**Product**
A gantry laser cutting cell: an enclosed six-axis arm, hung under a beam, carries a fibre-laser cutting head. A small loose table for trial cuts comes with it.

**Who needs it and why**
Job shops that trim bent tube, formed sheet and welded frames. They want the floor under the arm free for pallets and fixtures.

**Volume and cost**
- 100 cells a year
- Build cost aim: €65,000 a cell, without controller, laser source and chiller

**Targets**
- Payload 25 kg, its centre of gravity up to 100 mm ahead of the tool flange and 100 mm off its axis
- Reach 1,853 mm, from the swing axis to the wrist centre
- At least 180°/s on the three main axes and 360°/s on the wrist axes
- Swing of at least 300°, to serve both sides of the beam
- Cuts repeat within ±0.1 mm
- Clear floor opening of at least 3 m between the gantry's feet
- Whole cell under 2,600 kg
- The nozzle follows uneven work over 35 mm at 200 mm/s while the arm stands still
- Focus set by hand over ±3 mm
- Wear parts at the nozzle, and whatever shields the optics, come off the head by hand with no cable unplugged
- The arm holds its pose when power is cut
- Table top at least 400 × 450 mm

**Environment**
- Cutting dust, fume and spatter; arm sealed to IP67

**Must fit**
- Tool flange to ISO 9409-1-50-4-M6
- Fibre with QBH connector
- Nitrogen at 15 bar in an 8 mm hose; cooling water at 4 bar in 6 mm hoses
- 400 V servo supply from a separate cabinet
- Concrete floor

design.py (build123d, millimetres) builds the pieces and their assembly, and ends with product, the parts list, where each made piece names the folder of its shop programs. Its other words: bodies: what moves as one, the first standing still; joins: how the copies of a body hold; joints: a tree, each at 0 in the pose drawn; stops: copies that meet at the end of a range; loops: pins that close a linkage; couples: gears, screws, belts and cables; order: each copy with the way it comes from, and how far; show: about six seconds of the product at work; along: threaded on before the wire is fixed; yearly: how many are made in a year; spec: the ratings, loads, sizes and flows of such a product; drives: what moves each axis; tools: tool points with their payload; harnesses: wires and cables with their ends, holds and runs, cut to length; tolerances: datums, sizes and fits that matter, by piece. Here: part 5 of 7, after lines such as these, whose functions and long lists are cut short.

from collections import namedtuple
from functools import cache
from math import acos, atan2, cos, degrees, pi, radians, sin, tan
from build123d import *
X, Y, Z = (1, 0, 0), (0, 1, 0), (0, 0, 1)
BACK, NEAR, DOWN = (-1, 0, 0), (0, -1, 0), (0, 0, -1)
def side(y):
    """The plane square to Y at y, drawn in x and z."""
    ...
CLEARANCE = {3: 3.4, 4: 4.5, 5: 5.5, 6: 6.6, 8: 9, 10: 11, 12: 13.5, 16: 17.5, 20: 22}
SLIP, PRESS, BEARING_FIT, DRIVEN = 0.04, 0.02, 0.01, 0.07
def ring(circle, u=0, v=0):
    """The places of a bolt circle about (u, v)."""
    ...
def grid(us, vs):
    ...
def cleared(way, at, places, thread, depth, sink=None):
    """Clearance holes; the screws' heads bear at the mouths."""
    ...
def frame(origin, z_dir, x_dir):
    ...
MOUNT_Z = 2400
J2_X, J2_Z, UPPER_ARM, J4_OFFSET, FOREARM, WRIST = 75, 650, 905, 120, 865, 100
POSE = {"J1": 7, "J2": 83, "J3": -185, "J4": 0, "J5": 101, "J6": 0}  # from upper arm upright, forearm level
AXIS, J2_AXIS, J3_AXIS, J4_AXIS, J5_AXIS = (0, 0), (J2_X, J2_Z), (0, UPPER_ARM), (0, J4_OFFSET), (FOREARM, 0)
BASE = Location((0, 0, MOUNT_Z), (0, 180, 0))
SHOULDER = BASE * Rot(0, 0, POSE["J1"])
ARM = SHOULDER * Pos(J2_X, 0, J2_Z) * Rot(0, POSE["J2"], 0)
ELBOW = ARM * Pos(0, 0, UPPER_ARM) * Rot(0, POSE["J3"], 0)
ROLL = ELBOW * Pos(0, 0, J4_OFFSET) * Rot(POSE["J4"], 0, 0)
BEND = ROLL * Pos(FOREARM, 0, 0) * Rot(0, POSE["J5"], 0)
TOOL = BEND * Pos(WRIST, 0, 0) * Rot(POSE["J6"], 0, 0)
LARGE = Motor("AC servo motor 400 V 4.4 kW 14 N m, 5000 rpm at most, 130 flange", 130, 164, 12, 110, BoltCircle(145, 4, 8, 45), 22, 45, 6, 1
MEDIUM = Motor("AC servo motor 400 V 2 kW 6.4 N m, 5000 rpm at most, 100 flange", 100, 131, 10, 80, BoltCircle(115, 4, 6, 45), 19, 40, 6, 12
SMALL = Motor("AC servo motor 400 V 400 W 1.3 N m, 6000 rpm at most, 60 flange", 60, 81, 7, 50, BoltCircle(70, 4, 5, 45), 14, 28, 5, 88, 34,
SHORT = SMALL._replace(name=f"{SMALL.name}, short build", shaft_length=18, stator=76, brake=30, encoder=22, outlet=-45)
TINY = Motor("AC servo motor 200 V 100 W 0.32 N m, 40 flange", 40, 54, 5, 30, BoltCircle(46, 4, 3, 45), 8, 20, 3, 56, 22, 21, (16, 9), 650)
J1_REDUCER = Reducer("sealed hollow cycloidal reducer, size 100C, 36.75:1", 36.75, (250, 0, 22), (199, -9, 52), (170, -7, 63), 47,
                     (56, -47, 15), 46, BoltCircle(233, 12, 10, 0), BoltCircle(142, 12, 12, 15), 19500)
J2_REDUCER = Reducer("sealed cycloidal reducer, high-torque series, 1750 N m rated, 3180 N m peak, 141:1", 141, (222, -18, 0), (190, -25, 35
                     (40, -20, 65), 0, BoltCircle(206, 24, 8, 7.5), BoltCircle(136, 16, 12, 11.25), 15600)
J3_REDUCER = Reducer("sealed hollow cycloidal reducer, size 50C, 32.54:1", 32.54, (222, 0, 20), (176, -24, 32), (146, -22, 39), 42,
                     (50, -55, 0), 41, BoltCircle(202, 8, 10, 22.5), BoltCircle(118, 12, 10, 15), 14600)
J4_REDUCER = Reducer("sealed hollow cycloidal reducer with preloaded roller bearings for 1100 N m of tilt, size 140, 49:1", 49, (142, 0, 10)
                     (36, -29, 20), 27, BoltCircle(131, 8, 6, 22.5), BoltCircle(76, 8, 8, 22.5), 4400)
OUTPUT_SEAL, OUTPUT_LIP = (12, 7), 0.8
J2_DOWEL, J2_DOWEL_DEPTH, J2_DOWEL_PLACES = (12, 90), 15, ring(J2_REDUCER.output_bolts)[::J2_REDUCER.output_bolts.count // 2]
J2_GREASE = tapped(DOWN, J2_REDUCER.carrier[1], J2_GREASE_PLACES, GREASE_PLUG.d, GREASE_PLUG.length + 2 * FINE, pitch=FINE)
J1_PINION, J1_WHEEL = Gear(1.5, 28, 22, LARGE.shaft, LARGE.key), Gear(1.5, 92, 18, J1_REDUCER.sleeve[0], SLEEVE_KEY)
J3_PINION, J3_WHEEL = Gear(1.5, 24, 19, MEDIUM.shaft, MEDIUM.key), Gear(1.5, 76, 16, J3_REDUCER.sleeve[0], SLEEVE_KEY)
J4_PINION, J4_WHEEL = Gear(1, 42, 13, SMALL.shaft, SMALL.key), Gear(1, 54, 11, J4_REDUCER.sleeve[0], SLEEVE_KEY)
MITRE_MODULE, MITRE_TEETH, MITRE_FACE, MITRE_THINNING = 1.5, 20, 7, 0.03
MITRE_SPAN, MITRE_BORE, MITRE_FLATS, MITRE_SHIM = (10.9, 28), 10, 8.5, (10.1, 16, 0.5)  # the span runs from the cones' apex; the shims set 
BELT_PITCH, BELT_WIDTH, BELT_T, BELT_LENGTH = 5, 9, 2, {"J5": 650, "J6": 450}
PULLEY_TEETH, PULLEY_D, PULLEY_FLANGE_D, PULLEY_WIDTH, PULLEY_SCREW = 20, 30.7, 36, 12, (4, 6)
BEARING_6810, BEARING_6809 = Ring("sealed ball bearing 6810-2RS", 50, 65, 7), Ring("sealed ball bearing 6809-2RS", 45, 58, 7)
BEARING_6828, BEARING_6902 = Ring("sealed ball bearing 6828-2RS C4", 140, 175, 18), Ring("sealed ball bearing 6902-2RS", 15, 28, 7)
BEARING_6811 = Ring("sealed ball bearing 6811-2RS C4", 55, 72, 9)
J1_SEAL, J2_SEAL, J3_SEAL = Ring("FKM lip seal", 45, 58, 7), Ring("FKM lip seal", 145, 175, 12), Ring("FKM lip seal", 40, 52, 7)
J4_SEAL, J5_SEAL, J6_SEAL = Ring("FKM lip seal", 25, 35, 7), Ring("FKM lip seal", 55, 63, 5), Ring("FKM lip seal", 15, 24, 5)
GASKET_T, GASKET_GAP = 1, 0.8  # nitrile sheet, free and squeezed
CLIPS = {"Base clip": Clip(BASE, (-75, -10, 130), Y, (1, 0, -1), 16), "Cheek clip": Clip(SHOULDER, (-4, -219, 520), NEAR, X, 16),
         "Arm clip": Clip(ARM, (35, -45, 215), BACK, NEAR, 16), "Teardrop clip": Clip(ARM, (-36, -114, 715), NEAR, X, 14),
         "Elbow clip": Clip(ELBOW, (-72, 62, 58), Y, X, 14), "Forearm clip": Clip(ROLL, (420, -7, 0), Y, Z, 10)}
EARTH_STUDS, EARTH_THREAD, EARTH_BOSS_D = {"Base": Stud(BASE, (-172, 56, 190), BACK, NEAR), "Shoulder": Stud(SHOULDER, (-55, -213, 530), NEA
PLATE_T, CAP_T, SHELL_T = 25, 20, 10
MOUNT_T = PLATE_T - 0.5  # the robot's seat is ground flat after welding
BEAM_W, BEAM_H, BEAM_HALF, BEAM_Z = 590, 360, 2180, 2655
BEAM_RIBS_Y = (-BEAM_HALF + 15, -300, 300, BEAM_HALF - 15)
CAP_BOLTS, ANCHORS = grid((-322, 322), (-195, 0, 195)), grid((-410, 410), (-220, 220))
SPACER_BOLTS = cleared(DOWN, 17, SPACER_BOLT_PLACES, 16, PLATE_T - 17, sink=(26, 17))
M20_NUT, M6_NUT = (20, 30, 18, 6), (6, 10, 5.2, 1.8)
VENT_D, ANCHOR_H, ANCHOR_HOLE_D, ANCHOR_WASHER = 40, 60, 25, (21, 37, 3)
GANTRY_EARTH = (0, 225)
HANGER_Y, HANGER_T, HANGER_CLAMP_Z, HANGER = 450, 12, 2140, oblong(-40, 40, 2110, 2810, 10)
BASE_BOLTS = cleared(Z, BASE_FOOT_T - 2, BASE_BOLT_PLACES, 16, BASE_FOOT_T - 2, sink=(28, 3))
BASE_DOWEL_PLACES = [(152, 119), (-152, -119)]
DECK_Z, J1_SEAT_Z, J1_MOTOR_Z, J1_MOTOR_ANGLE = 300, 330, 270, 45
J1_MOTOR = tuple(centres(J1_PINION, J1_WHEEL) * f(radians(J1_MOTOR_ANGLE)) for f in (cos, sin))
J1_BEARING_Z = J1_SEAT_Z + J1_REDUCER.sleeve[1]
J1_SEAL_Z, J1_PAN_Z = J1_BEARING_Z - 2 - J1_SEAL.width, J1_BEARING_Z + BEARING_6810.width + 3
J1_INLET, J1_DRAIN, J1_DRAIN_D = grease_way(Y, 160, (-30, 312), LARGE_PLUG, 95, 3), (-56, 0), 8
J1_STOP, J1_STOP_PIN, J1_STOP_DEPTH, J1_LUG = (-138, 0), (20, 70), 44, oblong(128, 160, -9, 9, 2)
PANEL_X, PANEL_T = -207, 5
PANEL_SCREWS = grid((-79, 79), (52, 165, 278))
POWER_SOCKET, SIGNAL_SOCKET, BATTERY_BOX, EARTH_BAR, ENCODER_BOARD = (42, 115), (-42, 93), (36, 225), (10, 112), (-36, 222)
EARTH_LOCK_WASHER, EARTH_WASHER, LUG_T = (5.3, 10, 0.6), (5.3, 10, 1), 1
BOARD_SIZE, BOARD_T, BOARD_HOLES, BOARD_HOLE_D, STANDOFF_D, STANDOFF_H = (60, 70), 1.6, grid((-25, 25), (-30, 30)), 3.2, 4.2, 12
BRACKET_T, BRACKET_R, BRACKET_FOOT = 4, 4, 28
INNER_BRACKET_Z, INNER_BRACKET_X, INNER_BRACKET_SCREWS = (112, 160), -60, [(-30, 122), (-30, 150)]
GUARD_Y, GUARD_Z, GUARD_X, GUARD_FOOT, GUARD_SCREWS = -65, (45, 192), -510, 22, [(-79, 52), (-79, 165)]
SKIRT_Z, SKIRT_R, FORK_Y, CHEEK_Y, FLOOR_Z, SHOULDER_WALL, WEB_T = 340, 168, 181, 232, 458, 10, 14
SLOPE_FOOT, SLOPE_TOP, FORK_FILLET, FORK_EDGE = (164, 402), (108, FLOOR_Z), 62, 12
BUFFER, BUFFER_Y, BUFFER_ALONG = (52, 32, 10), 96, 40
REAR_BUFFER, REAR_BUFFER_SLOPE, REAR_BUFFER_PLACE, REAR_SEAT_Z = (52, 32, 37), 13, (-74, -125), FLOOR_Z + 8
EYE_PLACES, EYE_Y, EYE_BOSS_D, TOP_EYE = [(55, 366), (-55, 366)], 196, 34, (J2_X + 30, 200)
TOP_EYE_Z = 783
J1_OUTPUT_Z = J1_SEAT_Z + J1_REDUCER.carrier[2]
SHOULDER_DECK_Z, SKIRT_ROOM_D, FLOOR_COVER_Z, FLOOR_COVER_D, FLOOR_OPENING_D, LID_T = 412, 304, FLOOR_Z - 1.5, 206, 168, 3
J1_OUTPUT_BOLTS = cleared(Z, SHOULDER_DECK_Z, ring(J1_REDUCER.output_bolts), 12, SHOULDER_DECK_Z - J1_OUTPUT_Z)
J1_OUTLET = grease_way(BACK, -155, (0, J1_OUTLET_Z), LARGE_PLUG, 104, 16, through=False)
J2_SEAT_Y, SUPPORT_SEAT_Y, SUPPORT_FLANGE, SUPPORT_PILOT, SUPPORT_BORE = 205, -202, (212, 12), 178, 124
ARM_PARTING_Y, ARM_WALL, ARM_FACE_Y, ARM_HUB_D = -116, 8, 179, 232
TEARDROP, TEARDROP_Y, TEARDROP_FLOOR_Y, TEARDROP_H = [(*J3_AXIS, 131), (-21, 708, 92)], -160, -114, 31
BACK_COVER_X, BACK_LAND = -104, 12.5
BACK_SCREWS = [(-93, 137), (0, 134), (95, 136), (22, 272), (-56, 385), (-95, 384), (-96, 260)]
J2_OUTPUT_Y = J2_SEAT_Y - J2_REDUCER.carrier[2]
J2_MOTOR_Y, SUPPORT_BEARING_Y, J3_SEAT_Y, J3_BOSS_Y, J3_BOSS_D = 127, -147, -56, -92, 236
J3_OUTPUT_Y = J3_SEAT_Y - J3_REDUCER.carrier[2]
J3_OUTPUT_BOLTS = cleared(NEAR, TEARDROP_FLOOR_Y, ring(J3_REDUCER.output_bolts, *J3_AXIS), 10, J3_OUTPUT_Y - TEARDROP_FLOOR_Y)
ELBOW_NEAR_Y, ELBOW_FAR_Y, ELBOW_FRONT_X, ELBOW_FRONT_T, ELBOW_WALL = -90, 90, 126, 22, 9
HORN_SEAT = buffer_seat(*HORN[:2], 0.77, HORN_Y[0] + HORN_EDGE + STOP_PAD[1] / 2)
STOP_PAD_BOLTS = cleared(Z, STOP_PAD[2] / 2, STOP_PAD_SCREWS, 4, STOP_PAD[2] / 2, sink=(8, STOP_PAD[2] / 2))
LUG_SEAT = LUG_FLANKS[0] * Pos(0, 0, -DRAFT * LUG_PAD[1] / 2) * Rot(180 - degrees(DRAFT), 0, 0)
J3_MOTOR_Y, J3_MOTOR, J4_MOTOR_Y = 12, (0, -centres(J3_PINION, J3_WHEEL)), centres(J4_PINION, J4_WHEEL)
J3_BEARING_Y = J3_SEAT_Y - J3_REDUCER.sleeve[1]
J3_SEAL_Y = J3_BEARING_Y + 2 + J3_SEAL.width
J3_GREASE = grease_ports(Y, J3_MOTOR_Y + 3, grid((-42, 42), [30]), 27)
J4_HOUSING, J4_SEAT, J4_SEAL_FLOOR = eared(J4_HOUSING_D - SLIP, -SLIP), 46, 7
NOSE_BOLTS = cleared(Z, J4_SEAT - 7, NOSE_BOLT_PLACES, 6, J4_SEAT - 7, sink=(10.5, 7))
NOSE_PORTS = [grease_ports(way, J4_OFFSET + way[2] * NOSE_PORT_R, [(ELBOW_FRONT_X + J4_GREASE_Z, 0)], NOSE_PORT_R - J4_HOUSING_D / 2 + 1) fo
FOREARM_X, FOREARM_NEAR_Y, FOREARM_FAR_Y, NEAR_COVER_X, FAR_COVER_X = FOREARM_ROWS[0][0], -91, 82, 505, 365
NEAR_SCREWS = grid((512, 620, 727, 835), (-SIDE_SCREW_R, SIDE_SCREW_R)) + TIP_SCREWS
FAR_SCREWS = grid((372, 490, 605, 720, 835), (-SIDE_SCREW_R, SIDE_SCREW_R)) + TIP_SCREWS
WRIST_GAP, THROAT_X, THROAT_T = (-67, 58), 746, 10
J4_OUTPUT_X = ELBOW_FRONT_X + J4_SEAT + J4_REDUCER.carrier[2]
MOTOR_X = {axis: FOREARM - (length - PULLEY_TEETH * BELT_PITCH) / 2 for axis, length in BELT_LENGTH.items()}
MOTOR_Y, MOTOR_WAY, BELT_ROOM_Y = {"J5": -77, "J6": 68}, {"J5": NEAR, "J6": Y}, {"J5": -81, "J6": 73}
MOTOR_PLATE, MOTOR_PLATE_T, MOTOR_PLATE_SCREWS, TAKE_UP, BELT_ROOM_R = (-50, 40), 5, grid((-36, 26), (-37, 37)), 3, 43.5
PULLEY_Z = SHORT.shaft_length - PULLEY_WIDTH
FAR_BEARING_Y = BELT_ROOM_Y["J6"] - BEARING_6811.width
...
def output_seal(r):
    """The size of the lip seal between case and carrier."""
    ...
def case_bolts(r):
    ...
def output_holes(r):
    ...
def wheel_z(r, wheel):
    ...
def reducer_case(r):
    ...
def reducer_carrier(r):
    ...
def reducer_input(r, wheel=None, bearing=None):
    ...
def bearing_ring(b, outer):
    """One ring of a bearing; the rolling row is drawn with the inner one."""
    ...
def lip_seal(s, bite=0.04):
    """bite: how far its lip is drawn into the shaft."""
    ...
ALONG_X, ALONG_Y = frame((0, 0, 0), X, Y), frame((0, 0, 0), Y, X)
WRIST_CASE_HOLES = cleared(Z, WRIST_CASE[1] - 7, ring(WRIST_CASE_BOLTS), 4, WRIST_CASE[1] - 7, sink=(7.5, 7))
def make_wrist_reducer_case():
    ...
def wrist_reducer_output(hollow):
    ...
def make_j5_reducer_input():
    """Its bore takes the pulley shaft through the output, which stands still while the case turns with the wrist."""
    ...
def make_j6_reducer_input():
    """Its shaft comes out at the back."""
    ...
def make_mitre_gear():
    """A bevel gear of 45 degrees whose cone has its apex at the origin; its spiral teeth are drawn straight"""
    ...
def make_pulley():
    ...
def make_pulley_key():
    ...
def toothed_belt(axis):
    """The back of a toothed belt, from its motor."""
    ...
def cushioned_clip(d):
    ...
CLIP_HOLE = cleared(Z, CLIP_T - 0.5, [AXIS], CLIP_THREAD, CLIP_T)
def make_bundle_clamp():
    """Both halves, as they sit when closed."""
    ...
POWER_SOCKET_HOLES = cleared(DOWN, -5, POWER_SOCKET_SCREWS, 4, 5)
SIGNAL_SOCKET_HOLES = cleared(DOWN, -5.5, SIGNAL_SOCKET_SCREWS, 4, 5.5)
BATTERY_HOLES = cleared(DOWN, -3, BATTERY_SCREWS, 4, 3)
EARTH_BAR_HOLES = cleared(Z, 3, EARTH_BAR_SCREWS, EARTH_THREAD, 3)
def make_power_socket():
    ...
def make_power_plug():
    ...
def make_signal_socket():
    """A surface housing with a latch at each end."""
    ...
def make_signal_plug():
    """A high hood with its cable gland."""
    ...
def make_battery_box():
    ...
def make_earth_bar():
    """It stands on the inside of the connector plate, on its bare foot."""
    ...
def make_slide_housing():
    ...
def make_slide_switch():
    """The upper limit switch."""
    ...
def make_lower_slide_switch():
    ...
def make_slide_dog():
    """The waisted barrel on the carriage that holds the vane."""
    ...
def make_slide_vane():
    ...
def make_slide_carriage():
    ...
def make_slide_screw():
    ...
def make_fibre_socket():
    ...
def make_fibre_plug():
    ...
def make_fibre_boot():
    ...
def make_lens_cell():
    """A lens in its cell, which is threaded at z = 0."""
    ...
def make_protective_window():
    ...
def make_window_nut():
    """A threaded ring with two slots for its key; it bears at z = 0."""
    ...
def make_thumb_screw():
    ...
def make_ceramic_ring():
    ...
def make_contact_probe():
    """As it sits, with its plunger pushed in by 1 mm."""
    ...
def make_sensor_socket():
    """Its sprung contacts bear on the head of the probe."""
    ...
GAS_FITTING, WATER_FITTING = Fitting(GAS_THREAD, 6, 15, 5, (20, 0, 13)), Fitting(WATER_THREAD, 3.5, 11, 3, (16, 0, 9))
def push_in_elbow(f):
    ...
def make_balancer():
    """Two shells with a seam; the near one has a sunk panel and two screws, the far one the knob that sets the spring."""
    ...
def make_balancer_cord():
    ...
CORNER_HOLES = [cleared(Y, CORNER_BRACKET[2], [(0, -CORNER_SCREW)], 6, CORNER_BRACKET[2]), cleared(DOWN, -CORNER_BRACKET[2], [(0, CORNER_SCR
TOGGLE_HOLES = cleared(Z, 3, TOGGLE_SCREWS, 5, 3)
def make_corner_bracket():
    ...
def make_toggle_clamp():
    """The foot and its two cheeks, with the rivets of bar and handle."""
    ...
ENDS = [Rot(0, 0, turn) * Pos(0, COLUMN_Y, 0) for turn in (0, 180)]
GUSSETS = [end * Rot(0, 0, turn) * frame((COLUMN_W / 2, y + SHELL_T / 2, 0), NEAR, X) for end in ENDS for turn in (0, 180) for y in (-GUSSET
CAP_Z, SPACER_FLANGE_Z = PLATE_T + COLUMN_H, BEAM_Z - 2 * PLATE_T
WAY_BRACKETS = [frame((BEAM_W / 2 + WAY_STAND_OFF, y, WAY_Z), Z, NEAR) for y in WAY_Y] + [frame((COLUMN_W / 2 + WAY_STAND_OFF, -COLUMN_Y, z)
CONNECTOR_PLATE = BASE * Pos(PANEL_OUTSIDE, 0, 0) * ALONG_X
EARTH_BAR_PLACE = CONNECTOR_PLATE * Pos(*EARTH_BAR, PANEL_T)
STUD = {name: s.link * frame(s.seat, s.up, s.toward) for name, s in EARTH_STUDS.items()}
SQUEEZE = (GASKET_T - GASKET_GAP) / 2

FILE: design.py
REDUCERS = {"J1": (J1_REDUCER, BASE * Pos(0, 0, J1_SEAT_Z), SHOULDER * Pos(0, 0, J1_SEAT_Z), BASE * Pos(0, 0, J1_SEAT_Z) * Rot(0, 0, J1_MOTOR_ANGLE)),
            "J2": (J2_REDUCER, SHOULDER * frame((J2_X, J2_SEAT_Y, J2_Z), NEAR, X), ARM * frame((0, J2_SEAT_Y, 0), NEAR, X), ARM * frame((0, J2_SEAT_Y, 0), NEAR, BACK)),
            "J3": (J3_REDUCER, ELBOW * frame((0, J3_SEAT_Y, 0), NEAR, X), ARM * frame((0, J3_SEAT_Y, UPPER_ARM), NEAR, X), ELBOW * frame((0, J3_SEAT_Y, 0), NEAR, DOWN)),
            "J4": (J4_REDUCER, ELBOW * Pos(ELBOW_FRONT_X + J4_SEAT, *J4_AXIS) * ALONG_X, ROLL * Pos(ELBOW_FRONT_X + J4_SEAT, 0, 0) * ALONG_X,
                   ELBOW * Pos(ELBOW_FRONT_X + J4_SEAT, *J4_AXIS) * ALONG_X)}
CASE, CARRIER, INPUT = ({axis: row[k] for axis, row in REDUCERS.items()} for k in (1, 2, 3))
CASE_MOUTH = {axis: place * frame((0, 0, r.body[2]), DOWN, X) for axis, (r, place, *_) in REDUCERS.items()}
NOSE_PLACE = ELBOW * Pos(ELBOW_FRONT_X, *J4_AXIS) * ALONG_X
WRIST_CASES = {"J5": BEND * frame((0, J5_SEAT_Y, 0), NEAR, X), "J6": BEND * Pos(J6_SEAT_X, 0, 0) * ALONG_X}
J5_OUTPUT = ROLL * frame((FOREARM, J5_SEAT_Y, 0), NEAR, Z)
PULLEY_SHAFT_PLACE = J5_OUTPUT * Pos(0, 0, J5_PULLEY_SEAT)
MOTOR_PLATES = {axis: ROLL * frame((x, MOTOR_Y[axis], 0), MOTOR_WAY[axis], X) for axis, x in MOTOR_X.items()}
MOTORS = {"J1": LARGE, "J2": LARGE, "J3": MEDIUM, "J4": SMALL, "J5": SHORT, "J6": SHORT, "Slide": TINY}
STATOR = {"J1": BASE * Pos(*J1_MOTOR, J1_MOTOR_Z) * Rot(0, 0, J1_MOTOR_ANGLE), "J2": ARM * frame((0, J2_MOTOR_Y, 0), Y, BACK),
          "J3": ELBOW * frame((J3_MOTOR[0], J3_MOTOR_Y, J3_MOTOR[1]), NEAR, Z), "J4": NOSE_PLACE * Pos(J4_MOTOR_Y, 0, 0),
          **{axis: place * Rot(0, 0, 90) for axis, place in MOTOR_PLATES.items()},
          "Slide": TOOL * frame((SLIDE_SCREW_X, 0, SLIDE_Z[0]), Z, NEAR)}
PINIONS = {"J1": J1_PINION, "J3": J3_PINION, "J4": J4_PINION}
WHEELS = {"J1": J1_WHEEL, "J3": J3_WHEEL, "J4": J4_WHEEL}
ROTOR = {axis: place * Rot(0, 0, 180 / PINIONS[axis].teeth if axis in PINIONS else 0) for axis, place in STATOR.items()}
PINION = {axis: ROTOR[axis] * Pos(0, 0, MOTORS[axis].shaft_length - gear.width) for axis, gear in PINIONS.items()}
WHEEL = {axis: INPUT[axis] * Pos(0, 0, wheel_z(REDUCERS[axis][0], gear)) for axis, gear in WHEELS.items()}

SLOPE = (Vector(SLOPE_TOP[0], 0, SLOPE_TOP[1]) - Vector(SLOPE_FOOT[0], 0, SLOPE_FOOT[1])).normalized()
BUFFERS = [SHOULDER * frame(Vector(SLOPE_FOOT[0], y, SLOPE_FOOT[1]) + SLOPE * BUFFER_ALONG, SLOPE.cross(Vector(NEAR)), SLOPE) for y in (-BUFFER_Y, BUFFER_Y)]
FLOOR_COVER_PLACE = SHOULDER * Pos(0, 0, FLOOR_COVER_Z + GASKET_GAP) * Rot(-90, 0, 0)
TOGGLE = TABLE * TOGGLE_PLACE
STOP_BUFFER, LUG_BUFFER = ELBOW * HORN_SEAT, ARM * LUG_SEAT
LIFTING_EYES = [SHOULDER * frame((x, way * EYE_Y, z), (0, way, 0), X) * Rot(0, 0, turn) for way in (-1, 1) for (x, z), turn in zip(EYE_PLACES, (50, 0))]
SUPPORT = SHOULDER * Pos(J2_X, SUPPORT_SEAT_Y, J2_Z) * ALONG_Y
BACK_LID = ARM * Pos(BACK_COVER_X - GASKET_GAP - LID_T, 0, 0) * ALONG_X
GEAR_COVER = ROLL * frame((0, FOREARM_NEAR_Y - GASKET_GAP, 0), NEAR, X)
BELT_COVER = ROLL * Pos(0, FOREARM_FAR_Y + GASKET_GAP, 0) * ALONG_Y
BEND_LINE, CROSS_LINE = ROLL * Pos(FOREARM, 0, 0) * ALONG_Y, BEND * ALONG_Y
CROSS_SHAFT_PLACE, RETAINER_PLACE = BEND_LINE * Rot(0, 0, 90), BEND_LINE * Pos(0, 0, BELT_ROOM_Y["J6"])
# The pulleys of J5's motor and reducer, then those of J6's motor and cross shaft.
PULLEYS = [place * Pos(x, 0, PULLEY_Z) * Rot(0, 0, 90) for axis, place in MOTOR_PLATES.items() for x in (0, FOREARM - MOTOR_X[axis])]
PULLEY_SCREWS = [place * frame((0, SHORT.shaft / 2 + PULLEY_SCREW[1], PULLEY_WIDTH / 2), Y, X) for place in PULLEYS]
BELTS = {axis: place * Pos(0, 0, PULLEY_Z + (PULLEY_WIDTH - BELT_WIDTH) / 2) for axis, place in MOTOR_PLATES.items()}
NOSE_LINE, FLANGE_LINE, BEAM_LINE = BEND * ALONG_X, TOOL * Pos(-WRIST, 0, 0) * ALONG_X, TOOL * Pos(*BEAM_AXIS, 0)
MITRES = [CROSS_SHAFT_PLACE, NOSE_LINE * Rot(0, 0, POSE["J5"] - 90 + 180 / MITRE_TEETH)]
DIAL = TOOL * Pos(HEAD_FRONT_X, 0, DIAL_Z) * ALONG_X
DIAL_PIN_PLACE = DIAL * Pos(FOCUS_TRAVEL, 0, -DIAL_JOURNAL[1] - DIAL_PIN_OUT)
SENSOR_BOARD_PLACE = TOOL * Pos(BEAM_AXIS[0], HEAD_HALF + SENSOR_SPACER, SENSOR_BOARD_Z) * ALONG_Y
SENSOR_SOCKET = BEAM_LINE * Pos(*SENSOR_SOCKET_AT) * ALONG_Y
CONE_PINS = [BEAM_LINE * Pos(*FLANGE_PIN_PLACE, HEAD_BOTTOM_Z - CONE_PIN_OUT), *(BEAM_LINE * Pos(*p, CERAMIC_SEAT_Z + CONE_PIN_OUT - CONE_PIN[1]) for p in CERAMIC_PIN_PLACES)]
GAS_ELBOW = TOOL * frame((GAS_PORT[0], -HEAD_HALF, GAS_PORT[1]), NEAR, DOWN)
WATER_ELBOWS = [TOOL * frame(p, NEAR, DOWN) * Rot(0, 0, turn) for p, turn in zip(WATER_PORTS.points, (0, 40))]
BALANCER_HOOK = ELBOW * Pos(*BALANCER_THREAD.points[0]) * Rot(0, 7, 0)
BALANCER = BALANCER_HOOK * Pos(0, sum(EYE_BOLTS[8][2:4]) + 1, 0)
CLIP = {name: c.link * frame(c.seat, c.up, c.toward) for name, c in CLIPS.items()}
CLAMP = {name: c.link * frame(c.seat, c.up, Vector(c.along).cross(Vector(c.up))) for name, c in BUNDLE_CLAMPS.items()}
LEG_CORNERS = grid((-1, 1), (-1, 1))
LEGS = [TABLE * Pos(u * LEG_X, v * LEG_Y, 0) for u, v in LEG_CORNERS]
CORNERS = [TABLE * Pos(u * LEG_X, v * (LEG_Y - PROFILE / 2), LEG_H - 2 * PROFILE) * Rot(0, 0, 90 + 90 * v) for u, v in LEG_CORNERS]

# Rolling bearings: size, place, and the bodies of the inner and the outer ring.
BEARINGS = {"J1 wheel bearing": (BEARING_6810, BASE * Pos(0, 0, J1_BEARING_Z), "J1 wheel", "frame"),
            "J2 support bearing": (BEARING_6828, ARM * frame((0, SUPPORT_BEARING_Y, 0), NEAR, X), "shoulder", "upper arm"),
            "J3 wheel bearing": (BEARING_6809, ELBOW * frame((0, J3_BEARING_Y, 0), NEAR, X), "J3 wheel", "elbow"),
            "J5 far bearing": (BEARING_6811, BEND_LINE * Pos(0, 0, FAR_BEARING_Y), "wrist", "forearm"),
            "Bevel end bearing": (BEARING_6902, CROSS_LINE * Pos(0, 0, CROSS_BEARING_Y), "J6 cross shaft", "wrist"),
            "Belt end bearing": (BEARING_6902, CROSS_LINE * Pos(0, 0, BELT_END_BEARING_Y), "J6 cross shaft", "wrist")}

# Socket screws, class 12.9, tightened as class 8.8 where head or thread bears on aluminium: the places of the piece under their heads, its holes, their length and their body.
# The case screws of J5 are tightened as class 12.9, which their threads in 7075 bear: they then hold 210 N m by friction.
# Those of arm and head are set with sealing thread locker, and base, motors and reducers lie on flange sealant; neither film is drawn
Screws = namedtuple("Screws", "places holes length body")
OTHER_PANEL_SCREWS = [p for p in PANEL_SCREWS if p not in GUARD_SCREWS]
EARTH_STACK = cleared(Z, EARTH_LOCK_WASHER[2] + LUG_T + EARTH_WASHER[2], [AXIS], EARTH_THREAD, LUG_T)
SCREWS = {"Beam bolt": Screws(ENDS, cleared(Z, BEAM_Z, CAP_BOLTS, 20, CAP_T), 70, "frame"),
          "Spacer screw": Screws([Pos(0, 0, SPACER_FLANGE_Z)], SPACER_BOLTS, 30, "frame"),
          "Base screw": Screws([BASE], BASE_BOLTS, 55, "frame"),
          "J1 case screw": Screws([CASE["J1"]], case_bolts(J1_REDUCER), 40, "frame"),
          "J1 motor screw": Screws([STATOR["J1"]], motor_bolts(LARGE), 25, "frame"),
          "Connector plate screw": Screws([CONNECTOR_PLATE], cleared(DOWN, 0, OTHER_PANEL_SCREWS, 5, PANEL_T), 12, "frame"),
          "Guard screw": Screws([CONNECTOR_PLATE], cleared(DOWN, -BRACKET_T, GUARD_SCREWS, 5, BRACKET_T), 16, "frame"),
          "Power socket screw": Screws([CONNECTOR_PLATE * Pos(*POWER_SOCKET)], POWER_SOCKET_HOLES, 10, "frame"),
          "Signal socket screw": Screws([CONNECTOR_PLATE * Pos(*SIGNAL_SOCKET)], SIGNAL_SOCKET_HOLES, 10, "frame"),
          "Battery box screw": Screws([CONNECTOR_PLATE * Pos(*BATTERY_BOX)], BATTERY_HOLES, 8, "frame"),
          "Cable bracket screw": Screws([CONNECTOR_PLATE], cleared(Z, PANEL_T + BRACKET_T, INNER_BRACKET_SCREWS, 4, BRACKET_T), 8, "frame"),
          "Earth screw": Screws([EARTH_BAR_PLACE], EARTH_BAR_HOLES, 8, "frame"),
          "Base earth screw": Screws([STUD["Base"]], EARTH_STACK, 10, "frame"),
          "Shoulder earth screw": Screws([STUD["Shoulder"]], EARTH_STACK, 10, "shoulder"),
          "Gantry earth screw": Screws(ENDS[1:], cleared(Z, PLATE_T + LUG_T, [GANTRY_EARTH], 8, LUG_T), 12, "frame"),
          "Encoder board screw": Screws([CONNECTOR_PLATE * Pos(*ENCODER_BOARD)], cleared(Z, STANDOFF_H + BOARD_T, BOARD_HOLES, 3, BOARD_T), 8, "frame"),
          "J1 output screw": Screws([SHOULDER], J1_OUTPUT_BOLTS, 35, "shoulder"),
          "Floor cover screw": Screws([FLOOR_COVER_PLACE], dome_bolts(FLOOR_COVER), 12, "shoulder"),
          "J2 case screw": Screws([CASE["J2"]], case_bolts(J2_REDUCER), 40, "shoulder"),
          "Support screw": Screws([SUPPORT], SUPPORT_HOLES, 30, "shoulder"),
          "Near cheek screw": Screws([SHOULDER], dome_bolts(NEAR_CHEEK_COVER), 16, "shoulder"),
          "Far cheek screw": Screws([SHOULDER], dome_bolts(FAR_CHEEK_COVER), 16, "shoulder"),
          "J2 output screw": Screws([CARRIER["J2"]], output_holes(J2_REDUCER), 100, "upper arm"),
          "J2 motor screw": Screws([STATOR["J2"]], motor_bolts(LARGE), 25, "upper arm"),
          "Back cover screw": Screws([BACK_LID], cleared(DOWN, 0, BACK_SCREWS, 5, LID_T), 10, "upper arm"),
          "Teardrop screw": Screws([ARM], dome_bolts(TEARDROP_COVER), 16, "upper arm"),
          "J3 output screw": Screws([ARM], J3_OUTPUT_BOLTS, 35, "upper arm"),
          "J3 case screw": Screws([CASE["J3"]], case_bolts(J3_REDUCER), 35, "elbow"),
          "J3 motor screw": Screws([STATOR["J3"]], motor_bolts(MEDIUM), 20, "elbow"),
          "J3 buffer screw": Screws([STOP_BUFFER], STOP_PAD_BOLTS, 12, "elbow"),
          "J4 housing screw": Screws([NOSE_PLACE], NOSE_BOLTS, 50, "elbow"),
          "J4 motor screw": Screws([STATOR["J4"]], motor_bolts(SMALL), 16, "elbow"),
          "J4 case screw": Screws([CASE["J4"]], case_bolts(J4_REDUCER), 20, "elbow"),
          "Elbow cover screw": Screws([ELBOW], dome_bolts(ELBOW_COVER), 16, "elbow"),
          "J4 output screw": Screws([ROLL], J4_OUTPUT_BOLTS, 25, "forearm"),
          "Wrist motor screw": Screws([STATOR["J5"], STATOR["J6"]], motor_bolts(SHORT), 12, "forearm"),
          "Motor plate screw": Screws(list(MOTOR_PLATES.values()), cleared(Z, MOTOR_PLATE_T, MOTOR_PLATE_SCREWS, 5, MOTOR_PLATE_T), 16, "forearm"),
          "Throat screw": Screws([ROLL], THROAT_BOLTS, 12, "forearm"),
          "Gear cover screw": Screws([GEAR_COVER], side_cover_bolts(NEAR_SCREWS), 12, "forearm"),
          "Belt cover screw": Screws([BELT_COVER], side_cover_bolts(FAR_SCREWS), 12, "forearm"),
          "J5 hub screw": Screws([BEND_LINE], HUB_HOLES, 10, "forearm"),
          "Retainer screw": Screws([RETAINER_PLACE], cleared(Z, RETAINER[2], ring(RETAINER_BOLTS), RETAINER_BOLTS.thread, RETAINER[2]), 8, "forearm"),
          "J5 output screw": Screws([BEND_LINE], HUB_OUTPUT_HOLES, 20, "forearm"),
          "J5 case screw": Screws([WRIST_CASES["J5"]], WRIST_CASE_HOLES, 30, "wrist"),
          "J6 case screw": Screws([WRIST_CASES["J6"]], WRIST_CASE_HOLES, 30, "wrist"),
          "Trunnion screw": Screws([CROSS_LINE], TRUNNION_HOLES, 25, "wrist"),
          "J6 output screw": Screws([FLANGE_LINE], FLANGE_HOLES, 12, "flange"),
          "Head bracket screw": Screws([TOOL], HEAD_BRACKET_BOLTS, 20, "flange"),
          "Slide fixing screw": Screws([TOOL], SLIDE_BOLTS, 20, "flange"),
          "Slide motor screw": Screws([STATOR["Slide"]], motor_bolts(TINY), 12, "flange"),
          "Head plate screw": Screws([TOOL], HEAD_PLATE_BOLTS, 12, "head"),
          "Head screw": Screws([TOOL], HEAD_BOLTS, 12, "head"),
          "Block screw": Screws([TOOL], BLOCK_BOLTS, 30, "head"),
          "Cone screw": Screws([BEAM_LINE], CONE_HOLES, 10, "head"),
          "Sensor board screw": Screws([SENSOR_BOARD_PLACE], cleared(Z, BOARD_T, SENSOR_BOARD_HOLES, 3, BOARD_T), 10, "head"),
          "Sensor box screw": Screws([TOOL], SENSOR_BOX_BOLTS, 25, "head")}
LINKS = {"frame": BASE, "shoulder": SHOULDER, "upper arm": ARM, "elbow": ELBOW, "forearm": ROLL, "wrist": BEND, "flange": TOOL}
HOLD_BODY = {name: next(body for body, link in LINKS.items() if link is hold.link) for name, hold in (CLIPS | BUNDLE_CLAMPS).items()}
SCREWS |= {f"{name} screw": Screws([CLIP[name]], CLIP_HOLE, 14 if name == "Base clip" else 10, HOLD_BODY[name]) for name in CLIPS}
SCREWS |= {f"{name} screw": Screws([CLAMP[name]], clamp_holes(c.size, c.size.grip), c.size.screw, HOLD_BODY[name]) for name, c in BUNDLE_CLAMPS.items()}


def screw_thread(name):
    return next(thread for thread, d in CLEARANCE.items() if d == SCREWS[name].holes.d)


def screw_places(name):
    s = SCREWS[name]
    return [place * Location(Plane(p, z_dir=s.holes.way)) for place in s.places for p in s.holes.points]


def screw(name):
    return cap_screw(screw_thread(name), SCREWS[name].length)


SCREWS |= {"End rail screw": Screws([leg * Rot(0, 0, 90 - 90 * u) for leg, (u, _) in zip(LEGS, LEG_CORNERS)], LEG_HOLES[0], 45, "frame"),
           "Side rail screw": Screws([leg * Rot(0, 0, 90 - 90 * v) for leg, (_, v) in zip(LEGS, LEG_CORNERS)], LEG_HOLES[1], 45, "frame"),
           "Corner leg screw": Screws(CORNERS, CORNER_HOLES[0], 25, "frame"), "Corner rail screw": Screws(CORNERS, CORNER_HOLES[1], 25, "frame"),
           "Table top screw": Screws([TABLE * Pos(0, 0, LEG_H)], TABLE_BOLTS, 25, "frame"),
           "Toggle screw": Screws([TOGGLE], TOGGLE_HOLES, 20, "frame")}

# Plugs and set screws: the place of their piece, its tapped holes, how deep their tops lie, and their body.
Sunk = namedtuple("Sunk", "place holes depth body")

SUNK = {"J1 grease plug": Sunk(BASE, J1_INLET[:1], 0, "frame"), "J1 drain plug": Sunk(SHOULDER, J1_OUTLET[:1], 0, "shoulder"), "J3 grease plug": Sunk(ELBOW, [J3_GREASE], 0, "elbow"),
        "J2 grease plug": Sunk(CARRIER["J2"], [J2_GREASE], 0, "upper arm"), "J4 grease plug": Sunk(ELBOW, NOSE_PORTS, 3, "elbow"), "J6 grease plug": Sunk(BEND, J6_GREASE, 0, "wrist"),
        "Centring screw": Sunk(TOOL, CENTRING_THREADS, HEAD_HALF - CENTRING_SCREW[1] - (LENS_CELL[0] - 0.1) / 2, "head"),
        "Dial keeper": Sunk(TOOL, [DIAL_KEEPER_THREAD], HEAD_HALF - DIAL_KEEPER[1] - DIAL_GROOVE[0] / 2 - 0.2, "head")}


def sunk_places(name):
    s = SUNK[name]
    return [s.place * Location(Plane(p, z_dir=h.way)) * Pos(0, 0, -s.depth) for h in s.holes for p in h.points]


if __name__ == "__main__":
    foot_plate = make_foot_plate()
    column = make_column()
    cap_plate = make_cap_plate()
    foot_gusset = make_foot_gusset()
    cap_gusset = make_cap_gusset()
    anchor_stud = make_anchor_stud()
    anchor_washer = sleeve(*ANCHOR_WASHER)
    m20_nut = lock_nut(*M20_NUT)
    beam_flange = make_beam_flange()
    beam_web = make_beam_web()
    beam_rib = make_beam_rib()
    beam_seat = make_beam_seat()
    way_bracket = make_way_bracket()
    base_dowel = dowel(12, 30)
    j2_dowel = dowel(*J2_DOWEL)
    inline_socket = make_inline_socket()
    inline_plug = make_inline_plug()
    standoff = sleeve(3, STANDOFF_D, STANDOFF_H)
    earth_lock_washer = sleeve(*EARTH_LOCK_WASHER)
    earth_washer = sleeve(*EARTH_WASHER)
    cheek_gasket = make_cheek_gasket()
    j2_buffer = make_j2_buffer()
    lifting_eye = eye_bolt(12)
    motor_plate = make_motor_plate()
    pulley = make_pulley()
    mitre_gear = make_mitre_gear()
    mitre_shim = sleeve(*MITRE_SHIM)
    board_spacer = sleeve(BOARD_HOLE_D, 6, SENSOR_SPACER)
    thumb_screw = make_thumb_screw()
    cone_pin = dowel(*CONE_PIN)
    head_clamp = make_head_clamp()
    water_elbow = push_in_elbow(WATER_FITTING)
    table_leg = make_table_leg()
    end_rail = make_end_rail()
    side_rail = make_side_rail()
    corner_bracket = make_corner_bracket()
    assembly = Compound(children=[
        *[end * foot_plate for end in ENDS],  # Foot plate
        *[end * Pos(0, 0, PLATE_T) * column for end in ENDS],  # Column
        *[end * Pos(0, 0, CAP_Z) * cap_plate for end in ENDS],  # Cap plate
        *[Pos(0, 0, PLATE_T) * place * foot_gusset for place in GUSSETS],  # Foot gusset
        *[Pos(0, 0, CAP_Z) * place * cap_gusset for place in GUSSETS],  # Cap gusset
        *[end * Pos(*p) * anchor_stud for end in ENDS for p in ANCHORS],  # Anchor stud
        *[end * Pos(*p, PLATE_T) * anchor_washer for end in ENDS for p in ANCHORS],  # Anchor washer
        *[end * Pos(*p, PLATE_T + ANCHOR_WASHER[2]) * m20_nut for end in ENDS for p in ANCHORS],  # Anchor nut
        *[Pos(0, 0, BEAM_Z + z) * beam_flange for z in (0, BEAM_H - SHELL_T)],  # Beam flange
        *[Pos(x, 0, BEAM_Z + SHELL_T) * ALONG_X * beam_web for x in (-BEAM_W / 2, BEAM_W / 2 - SHELL_T)],  # Beam web
        *[frame((0, y + SHELL_T / 2, BEAM_Z + SHELL_T), NEAR, X) * beam_rib for y in BEAM_RIBS_Y],  # Beam rib
        *[end * Pos(0, 0, BEAM_Z - CAP_T) * beam_seat for end in ENDS],  # Beam seat
        *[end * frame((*p, CAP_Z), DOWN, X) * m20_nut for end in ENDS for p in CAP_BOLTS],  # Beam nut
        Pos(0, 0, BEAM_Z - PLATE_T) * make_beam_pad(),  # Beam pad-1
        Pos(BEAM_W / 2, HANGER_Y, 0) * ALONG_X * make_bundle_hanger(),  # Bundle hanger-1
        *[place * way_bracket for place in WAY_BRACKETS],  # Way bracket
        Pos(0, 0, SPACER_FLANGE_Z) * make_spacer_flange(),  # Spacer flange-1
        Pos(0, 0, MOUNT_Z + MOUNT_T) * make_spacer_box(),  # Spacer box-1
        Pos(0, 0, MOUNT_Z) * make_mounting_plate(),  # Mounting plate-1
        BASE * make_base(),  # Base-1
        *[BASE * Pos(*p, -15) * base_dowel for p in BASE_DOWEL_PLACES],  # Base dowel
        BASE * Pos(*J1_STOP, J1_SEAT_Z - J1_STOP_DEPTH) * spring_pin(*J1_STOP_PIN),  # J1 stop pin-1
        CONNECTOR_PLATE * make_connector_plate(),  # Connector plate-1
        CONNECTOR_PLATE * Pos(0, 0, PANEL_T - SQUEEZE) * make_connector_gasket(),  # Connector gasket-1
        BASE * make_cable_bracket(),  # Cable bracket-1
        BASE * make_cable_guard(),  # Cable guard-1
        CONNECTOR_PLATE * Pos(*POWER_SOCKET) * make_power_socket(),  # Power socket-1
        CONNECTOR_PLATE * Pos(*POWER_SOCKET) * make_power_plug(),  # Power plug-1
        CONNECTOR_PLATE * Pos(*SIGNAL_SOCKET) * make_signal_socket(),  # Signal socket-1
        CONNECTOR_PLATE * Pos(*SIGNAL_SOCKET) * make_signal_plug(),  # Signal plug-1
        CONNECTOR_PLATE * Pos(*BATTERY_BOX) * make_battery_box(),  # Battery box-1
        EARTH_BAR_PLACE * make_earth_bar(),  # Earth bar-1
        *[place * earth_lock_washer for place in STUD.values()],  # Earth lock washer
        *[place * Pos(0, 0, EARTH_LOCK_WASHER[2] + LUG_T) * earth_washer for place in STUD.values()],  # Earth washer
        *[CONNECTOR_PLATE * Pos(*p) * standoff for p in shifted(BOARD_HOLES, ENCODER_BOARD)],  # Standoff
        CONNECTOR_PLATE * Pos(*ENCODER_BOARD, STANDOFF_H) * make_encoder_board(),  # Encoder board-1
        CLIP["Base clip"] * frame((0, 0, -BRACKET_T), DOWN, X) * lock_nut(*M6_NUT),  # Clip nut-1
        STATOR["J1"] * motor_stator(LARGE),  # J1 stator-1
        STATOR["J1"] * motor_brake(LARGE),  # J1 brake-1
        STATOR["J1"] * motor_encoder(LARGE),  # J1 encoder-1
        ROTOR["J1"] * motor_rotor(LARGE),  # J1 rotor-1
        STATOR["J2"] * motor_stator(LARGE),  # J2 stator-1
        STATOR["J2"] * motor_brake(LARGE),  # J2 brake-1
        STATOR["J2"] * motor_encoder(LARGE),  # J2 encoder-1
        ROTOR["J2"] * motor_rotor(LARGE),  # J2 rotor-1
        STATOR["J3"] * motor_stator(MEDIUM),  # J3 stator-1
        STATOR["J3"] * motor_brake(MEDIUM),  # J3 brake-1
        STATOR["J3"] * motor_encoder(MEDIUM),  # J3 encoder-1
        ROTOR["J3"] * motor_rotor(MEDIUM),  # J3 rotor-1
        STATOR["J4"] * motor_stator(SMALL),  # J4 stator-1
        STATOR["J4"] * motor_brake(SMALL),  # J4 brake-1
        STATOR["J4"] * motor_encoder(SMALL),  # J4 encoder-1
        ROTOR["J4"] * motor_rotor(SMALL),  # J4 rotor-1
        STATOR["J5"] * motor_stator(SHORT),  # J5 stator-1
        STATOR["J5"] * motor_brake(SHORT),  # J5 brake-1
        STATOR["J5"] * motor_encoder(SHORT),  # J5 encoder-1
        ROTOR["J5"] * motor_rotor(SHORT),  # J5 rotor-1
        STATOR["J6"] * motor_stator(SHORT),  # J6 stator-1
        STATOR["J6"] * motor_brake(SHORT),  # J6 brake-1
        STATOR["J6"] * motor_encoder(SHORT),  # J6 encoder-1
        ROTOR["J6"] * motor_rotor(SHORT),  # J6 rotor-1
        STATOR["Slide"] * make_slide_stator(),  # Slide stator-1
        STATOR["Slide"] * make_slide_brake(),  # Slide brake-1
        STATOR["Slide"] * make_slide_encoder(),  # Slide encoder-1
        TOOL * make_slide_power_lead(),  # Slide power lead-1
        TOOL * make_slide_code_lead(),  # Slide code lead-1
        *[TOOL * place * inline_socket for place in INLINE.values()],  # Inline socket
        *[TOOL * place * inline_plug for place in INLINE.values()],  # Inline plug
        ROTOR["Slide"] * motor_rotor(TINY),  # Slide rotor-1
        CASE["J1"] * reducer_case(J1_REDUCER),  # J1 reducer case-1
        CARRIER["J1"] * reducer_carrier(J1_REDUCER),  # J1 reducer output-1
        CASE_MOUTH["J1"] * lip_seal(output_seal(J1_REDUCER), OUTPUT_LIP),  # J1 output seal-1
        INPUT["J1"] * reducer_input(J1_REDUCER, J1_WHEEL, BEARING_6810),  # J1 reducer input-1
        PINION["J1"] * make_j1_pinion(),  # J1 pinion-1
        WHEEL["J1"] * make_j1_wheel(),  # J1 wheel-1
        CASE["J2"] * reducer_case(J2_REDUCER),  # J2 reducer case-1
        CARRIER["J2"] * reducer_carrier(J2_REDUCER),  # J2 reducer output-1
        CASE_MOUTH["J2"] * lip_seal(output_seal(J2_REDUCER), OUTPUT_LIP),  # J2 output seal-1
        CASE["J2"] * Pos(0, 0, J2_REDUCER.body[1]) * lip_seal(output_seal(J2_REDUCER), OUTPUT_LIP),  # J2 output seal-2
        INPUT["J2"] * reducer_input(J2_REDUCER),  # J2 reducer input-1
        CASE["J3"] * reducer_case(J3_REDUCER),  # J3 reducer case-1
        CARRIER["J3"] * reducer_carrier(J3_REDUCER),  # J3 reducer output-1
        CASE_MOUTH["J3"] * lip_seal(output_seal(J3_REDUCER), OUTPUT_LIP),  # J3 output seal-1
        INPUT["J3"] * reducer_input(J3_REDUCER, J3_WHEEL, BEARING_6809),  # J3 reducer input-1
        PINION["J3"] * make_j3_pinion(),  # J3 pinion-1
        WHEEL["J3"] * make_j3_wheel(),  # J3 wheel-1
        CASE["J4"] * reducer_case(J4_REDUCER),  # J4 reducer case-1
        CARRIER["J4"] * reducer_carrier(J4_REDUCER),  # J4 reducer output-1
        CASE_MOUTH["J4"] * lip_seal(output_seal(J4_REDUCER), OUTPUT_LIP),  # J4 output seal-1
        INPUT["J4"] * reducer_input(J4_REDUCER, J4_WHEEL),  # J4 reducer input-1
        PINION["J4"] * make_j4_pinion(),  # J4 pinion-1
        WHEEL["J4"] * make_j4_wheel(),  # J4 wheel-1
        BEARINGS["J1 wheel bearing"][1] * bearing_ring(BEARINGS["J1 wheel bearing"][0], False),  # J1 wheel bearing inner-1
        BEARINGS["J1 wheel bearing"][1] * bearing_ring(BEARINGS["J1 wheel bearing"][0], True),  # J1 wheel bearing outer-1
        BEARINGS["J2 support bearing"][1] * bearing_ring(BEARINGS["J2 support bearing"][0], False),  # J2 support bearing inner-1
        BEARINGS["J2 support bearing"][1] * bearing_ring(BEARINGS["J2 support bearing"][0], True),  # J2 support bearing outer-1
        BEARINGS["J3 wheel bearing"][1] * bearing_ring(BEARINGS["J3 wheel bearing"][0], False),  # J3 wheel bearing inner-1
        BEARINGS["J3 wheel bearing"][1] * bearing_ring(BEARINGS["J3 wheel bearing"][0], True),  # J3 wheel bearing outer-1
        BEARINGS["J5 far bearing"][1] * bearing_ring(BEARINGS["J5 far bearing"][0], False),  # J5 far bearing inner-1
        BEARINGS["J5 far bearing"][1] * bearing_ring(BEARINGS["J5 far bearing"][0], True),  # J5 far bearing outer-1
        BEARINGS["Bevel end bearing"][1] * bearing_ring(BEARINGS["Bevel end bearing"][0], False),  # Bevel end bearing inner-1
        BEARINGS["Bevel end bearing"][1] * bearing_ring(BEARINGS["Bevel end bearing"][0], True),  # Bevel end bearing outer-1
        BEARINGS["Belt end bearing"][1] * bearing_ring(BEARINGS["Belt end bearing"][0], False),  # Belt end bearing inner-1
        BEARINGS["Belt end bearing"][1] * bearing_ring(BEARINGS["Belt end bearing"][0], True),  # Belt end bearing outer-1
        BASE * Pos(0, 0, J1_SEAL_Z) * lip_seal(J1_SEAL),  # J1 seal-1
        ARM * Pos(0, -ARM_FACE_Y, 0) * ALONG_Y * lip_seal(J2_SEAL),  # J2 seal-1
        ELBOW * frame((0, J3_SEAL_Y, 0), NEAR, X) * lip_seal(J3_SEAL),  # J3 seal-1
        NOSE_PLACE * Pos(0, 0, J4_SEAL_FLOOR) * lip_seal(J4_SEAL),  # J4 seal-1
        BEND_LINE * Pos(0, 0, J5_SEAL_Y) * lip_seal(J5_SEAL),  # J5 seal-1
        BEND * frame((0, J6_SEAL_Y + J6_SEAL.width, 0), NEAR, X) * lip_seal(J6_SEAL),  # J6 seal-1
        SHOULDER * make_shoulder(),  # Shoulder-1
        SHOULDER * Pos(0, 0, J1_OUTPUT_Z) * make_j1_cable_tube(),  # J1 cable tube-1
        SHOULDER * make_near_cheek_cover(),  # Near cheek cover-1
        SHOULDER * make_far_cheek_cover(),  # Far cheek cover-1
        *[SHOULDER * Location(side(y)) * cheek_gasket for y in (SQUEEZE - CHEEK_Y, CHEEK_Y + GASKET_GAP + SQUEEZE)],  # Cheek gasket
        FLOOR_COVER_PLACE * make_floor_cover(),  # Floor cover-1
        SHOULDER * Pos(0, 0, FLOOR_COVER_Z - SQUEEZE) * make_floor_gasket(),  # Floor gasket-1
        *[place * j2_buffer for place in BUFFERS],  # J2 buffer
        SHOULDER * Pos(*REAR_BUFFER_PLACE, REAR_SEAT_Z) * make_j2_rear_buffer(),  # J2 rear buffer-1
        *[place * lifting_eye for place in LIFTING_EYES],  # Lifting eye
        SHOULDER * Pos(*TOP_EYE, TOP_EYE_Z) * Rot(0, 0, -55) * eye_bolt(8),  # Cheek eye-1
        SUPPORT * make_support_shaft(),  # Support shaft-1
        ARM * make_upper_arm(),  # Upper arm-1
        *[ARM * Pos(x, J2_OUTPUT_Y - J2_DOWEL_DEPTH, z) * ALONG_Y * j2_dowel for x, z in J2_DOWEL_PLACES],  # J2 dowel
        ARM * make_teardrop_cover(),  # Teardrop cover-1
        ARM * Location(side(TEARDROP_Y + SQUEEZE)) * make_teardrop_gasket(),  # Teardrop gasket-1
        BACK_LID * make_back_cover(),  # Back cover-1
        BACK_LID * Pos(0, 0, LID_T - SQUEEZE) * make_back_gasket(),  # Back gasket-1
        ARM * frame((0, J3_OUTPUT_Y, UPPER_ARM), NEAR, X) * make_j3_cable_tube(),  # J3 cable tube-1
        ELBOW * make_elbow_housing(),  # Elbow housing-1
        ELBOW * make_elbow_cover(),  # Elbow cover-1
        ELBOW * Location(side(ELBOW_COVER.seat + SQUEEZE)) * make_elbow_gasket(),  # Elbow gasket-1
        NOSE_PLACE * make_j4_housing(),  # J4 housing-1
        STOP_BUFFER * make_j3_buffer(),  # J3 buffer-1
        LUG_BUFFER * make_j3_lug_buffer(),  # J3 lug buffer-1
        BALANCER_HOOK * ALONG_Y * eye_bolt(8),  # Balancer eye-1
        BALANCER * make_balancer(),  # Balancer-1
        BALANCER * make_balancer_cord(),  # Balancer cord-1
        ROLL * make_forearm(),  # Forearm-1
        ROLL * Pos(J4_OUTPUT_X, 0, 0) * ALONG_X * make_j4_cable_tube(),  # J4 cable tube-1
        ROLL * make_throat_plate(),  # Throat plate-1
        ROLL * Pos(THROAT_X, 0, 0) * ALONG_X * make_throat_seal(),  # Throat seal-1
        GEAR_COVER * make_gear_cover(),  # Gear cover-1
        GEAR_COVER * Pos(0, 0, SQUEEZE - GASKET_T) * make_gear_cover_gasket(),  # Gear cover gasket-1
        BELT_COVER * make_belt_cover(),  # Belt cover-1
        BELT_COVER * Pos(0, 0, SQUEEZE - GASKET_T) * make_belt_cover_gasket(),  # Belt cover gasket-1
        WRIST_CASES["J5"] * make_wrist_reducer_case(),  # J5 reducer case-1
        J5_OUTPUT * wrist_reducer_output(True),  # J5 reducer output-1
        J5_OUTPUT * make_j5_reducer_input(),  # J5 reducer input-1
        WRIST_CASES["J6"] * make_wrist_reducer_case(),  # J6 reducer case-1
        FLANGE_LINE * Pos(0, 0, J6_SEAT_X) * wrist_reducer_output(False),  # J6 reducer output-1
        MITRES[1] * Pos(0, 0, J6_SEAT_X) * make_j6_reducer_input(),  # J6 reducer input-1
        *[place * motor_plate for place in MOTOR_PLATES.values()],  # Motor plate
        *[place * pulley for place in PULLEYS],  # Pulley
        *[place * set_screw(*PULLEY_SCREW) for place in PULLEY_SCREWS],  # Pulley screw
        BELTS["J5"] * toothed_belt("J5"),  # J5 belt-1
        BELTS["J6"] * toothed_belt("J6"),  # J6 belt-1
        BEND_LINE * make_j5_hub(),  # J5 hub-1
        RETAINER_PLACE * make_bearing_retainer(),  # Bearing retainer-1
        BEND * make_wrist_body(),  # Wrist body-1
        CROSS_LINE * make_hollow_trunnion(),  # Hollow trunnion-1
        CROSS_SHAFT_PLACE * make_cross_shaft(),  # Cross shaft-1
        PULLEY_SHAFT_PLACE * make_pulley_shaft(),  # Pulley shaft-1
        *[place * make_pulley_key() for place in (CROSS_SHAFT_PLACE * Pos(0, 0, PULLEY_Y), PULLEY_SHAFT_PLACE)],  # Pulley key
        *[place * mitre_gear for place in MITRES],  # Mitre gear
        *[place * Pos(0, 0, MITRE_SPAN[1]) * mitre_shim for place in MITRES],  # Mitre shim
        FLANGE_LINE * make_tool_flange(),  # Tool flange-1
        FLANGE_LINE * Pos(*DOWEL_PLACE[0], WRIST - 7) * dowel(FLANGE_DOWEL, 16),  # Flange dowel-1
        TOOL * make_head_bracket(),  # Head bracket-1
        TOOL * make_slide_housing(),  # Slide housing-1
        TOOL * make_slide_carriage(),  # Slide carriage-1
        TOOL * make_slide_switch(),  # Slide switch-1
        TOOL * make_lower_slide_switch(),  # Lower slide switch-1
        TOOL * make_slide_dog(),  # Slide dog-1
        TOOL * make_slide_vane(),  # Slide vane-1
        ROTOR["Slide"] * Pos(0, 0, -SLIDE_Z[0]) * make_slide_screw(),  # Slide screw-1
        TOOL * make_head_plate(),  # Head plate-1
        TOOL * make_collimator_block(),  # Collimator block-1

        TOOL * make_focus_block(),  # Focus block-1
        TOOL * make_window_drawer(),  # Window drawer-1
        TOOL * make_sensor_box(),  # Sensor box-1
        BEAM_LINE * grommet("Cable grommet"),  # Cable grommet-1
        BEAM_LINE * grommet("Coax grommet"),  # Coax grommet-1
        BEAM_LINE * make_fibre_tube(),  # Fibre tube-1
        BEAM_LINE * make_lens_carrier(),  # Lens carrier-1
        BEAM_LINE * make_gas_cone(),  # Gas cone-1
        BEAM_LINE * make_ceramic_ring(),  # Ceramic ring-1
        BEAM_LINE * make_ceramic_nut(),  # Ceramic nut-1
        BEAM_LINE * Pos(0, 0, (CERAMIC_GROOVE_Z + CERAMIC_SEAT_Z) / 2) * o_ring(*CERAMIC_RING),  # Ceramic O-ring-1
        *[place * cone_pin for place in CONE_PINS],  # Cone pin
        BEAM_LINE * Pos(*PROBE_PLACE, CERAMIC_SEAT_Z) * make_contact_probe(),  # Contact probe-1
        SENSOR_SOCKET * make_sensor_socket(),  # Sensor socket-1
        BEAM_LINE * make_tip_holder(),  # Tip holder-1
        BEAM_LINE * make_nozzle(),  # Nozzle-1
        BEAM_LINE * make_fibre_socket(),  # Fibre socket-1
        BEAM_LINE * make_fibre_plug(),  # Fibre plug-1
        BEAM_LINE * make_fibre_boot(),  # Fibre boot-1
        BEAM_LINE * frame((0, 0, COLLIMATOR_SEAT_Z), DOWN, X) * make_lens_cell(),  # Collimating lens-1
        BEAM_LINE * Pos(0, 0, (FIBRE_TUBE_END + COLLIMATOR_Z) / 2) * o_ring(*LENS_RING),  # Lens O-ring-1
        BEAM_LINE * Pos(0, 0, FOCUS_CELL_Z) * make_lens_cell(),  # Focusing lens-1
        BEAM_LINE * Pos(0, 0, WINDOW_Z) * make_protective_window(),  # Protective window-1
        BEAM_LINE * frame((0, 0, WINDOW_Z), DOWN, X) * make_window_nut(),  # Window nut-1
        BEAM_LINE * Pos(0, 0, (DRAWER_SEAL_GROOVE.end + DRAWER_Z + DRAWER_H / 2) / 2) * o_ring(*DRAWER_RING),  # Drawer O-ring-1
        *[TOOL * Pos(*p) * ALONG_X * thumb_screw for p in DRAWER_BOLTS.points],  # Drawer screw
        BEAM_LINE * Pos(0, 0, LEDGE_Z + WINDOW_RING_H / 2) * o_ring(*WINDOW_RING),  # Window O-ring-1
        BEAM_LINE * Pos(0, 0, HEAD_BOTTOM_Z - CONE_RING_H / 2) * o_ring(*CONE_RING),  # Cone O-ring-1
        DIAL * make_focus_dial(),  # Focus dial-1
        DIAL * Pos(0, 0, -1) * o_ring(*DIAL_RING),  # Dial O-ring-1
        DIAL_PIN_PLACE * dowel(*DIAL_PIN),  # Dial pin-1
        GAS_ELBOW * push_in_elbow(GAS_FITTING),  # Gas elbow-1
        *[place * water_elbow for place in WATER_ELBOWS],  # Water elbow
        TOOL * Pos(*WATER_WAY.points[0]) * Pos(0, 0, -WATER_PLUG_L) * dowel(WATER_WAY.d + 2 * PRESS, WATER_PLUG_L),  # Water plug-1
        SENSOR_BOARD_PLACE * make_gap_sensor_board(),  # Gap sensor board-1
        *[SENSOR_BOARD_PLACE * Pos(*p, -SENSOR_SPACER) * board_spacer for p in SENSOR_BOARD_HOLES],  # Board spacer
        CLIP["Base clip"] * cushioned_clip(CLIPS["Base clip"].d),  # Base clip-1
        CLIP["Cheek clip"] * cushioned_clip(CLIPS["Cheek clip"].d),  # Cheek clip-1
        CLIP["Arm clip"] * cushioned_clip(CLIPS["Arm clip"].d),  # Arm clip-1
        CLIP["Teardrop clip"] * cushioned_clip(CLIPS["Teardrop clip"].d),  # Teardrop clip-1
        CLIP["Elbow clip"] * cushioned_clip(CLIPS["Elbow clip"].d),  # Elbow clip-1
        CLIP["Forearm clip"] * cushioned_clip(CLIPS["Forearm clip"].d),  # Forearm clip-1
        CLAMP["Shoulder clamp"] * make_bundle_clamp(),  # Shoulder clamp-1
        CLAMP["Hanger clamp"] * make_bundle_clamp(),  # Hanger clamp-1
        *[CLAMP["Head clamp"] * half * head_clamp for half in (Location(), frame((0, 0, LOW_CLAMP.height), DOWN, X))],  # Head clamp
        *[place * table_leg for place in LEGS],  # Table leg
        *[TABLE * Pos(-END_RAIL_L / 2, y, RAIL_Z) * ALONG_X * end_rail for y in (-LEG_Y, LEG_Y)],  # End rail
        *[TABLE * frame((x, -SIDE_RAIL_L / 2, RAIL_Z), Y, BACK) * side_rail for x in (-LEG_X, LEG_X)],  # Side rail
        *[place * corner_bracket for place in CORNERS],  # Corner bracket
        TABLE * Pos(0, 0, LEG_H) * make_table_top(),  # Table top-1
        TABLE * Pos(0, 0, TABLE_H) * make_fixture_plate(),  # Fixture plate-1
        TOGGLE * make_toggle_clamp(),  # Toggle clamp-1
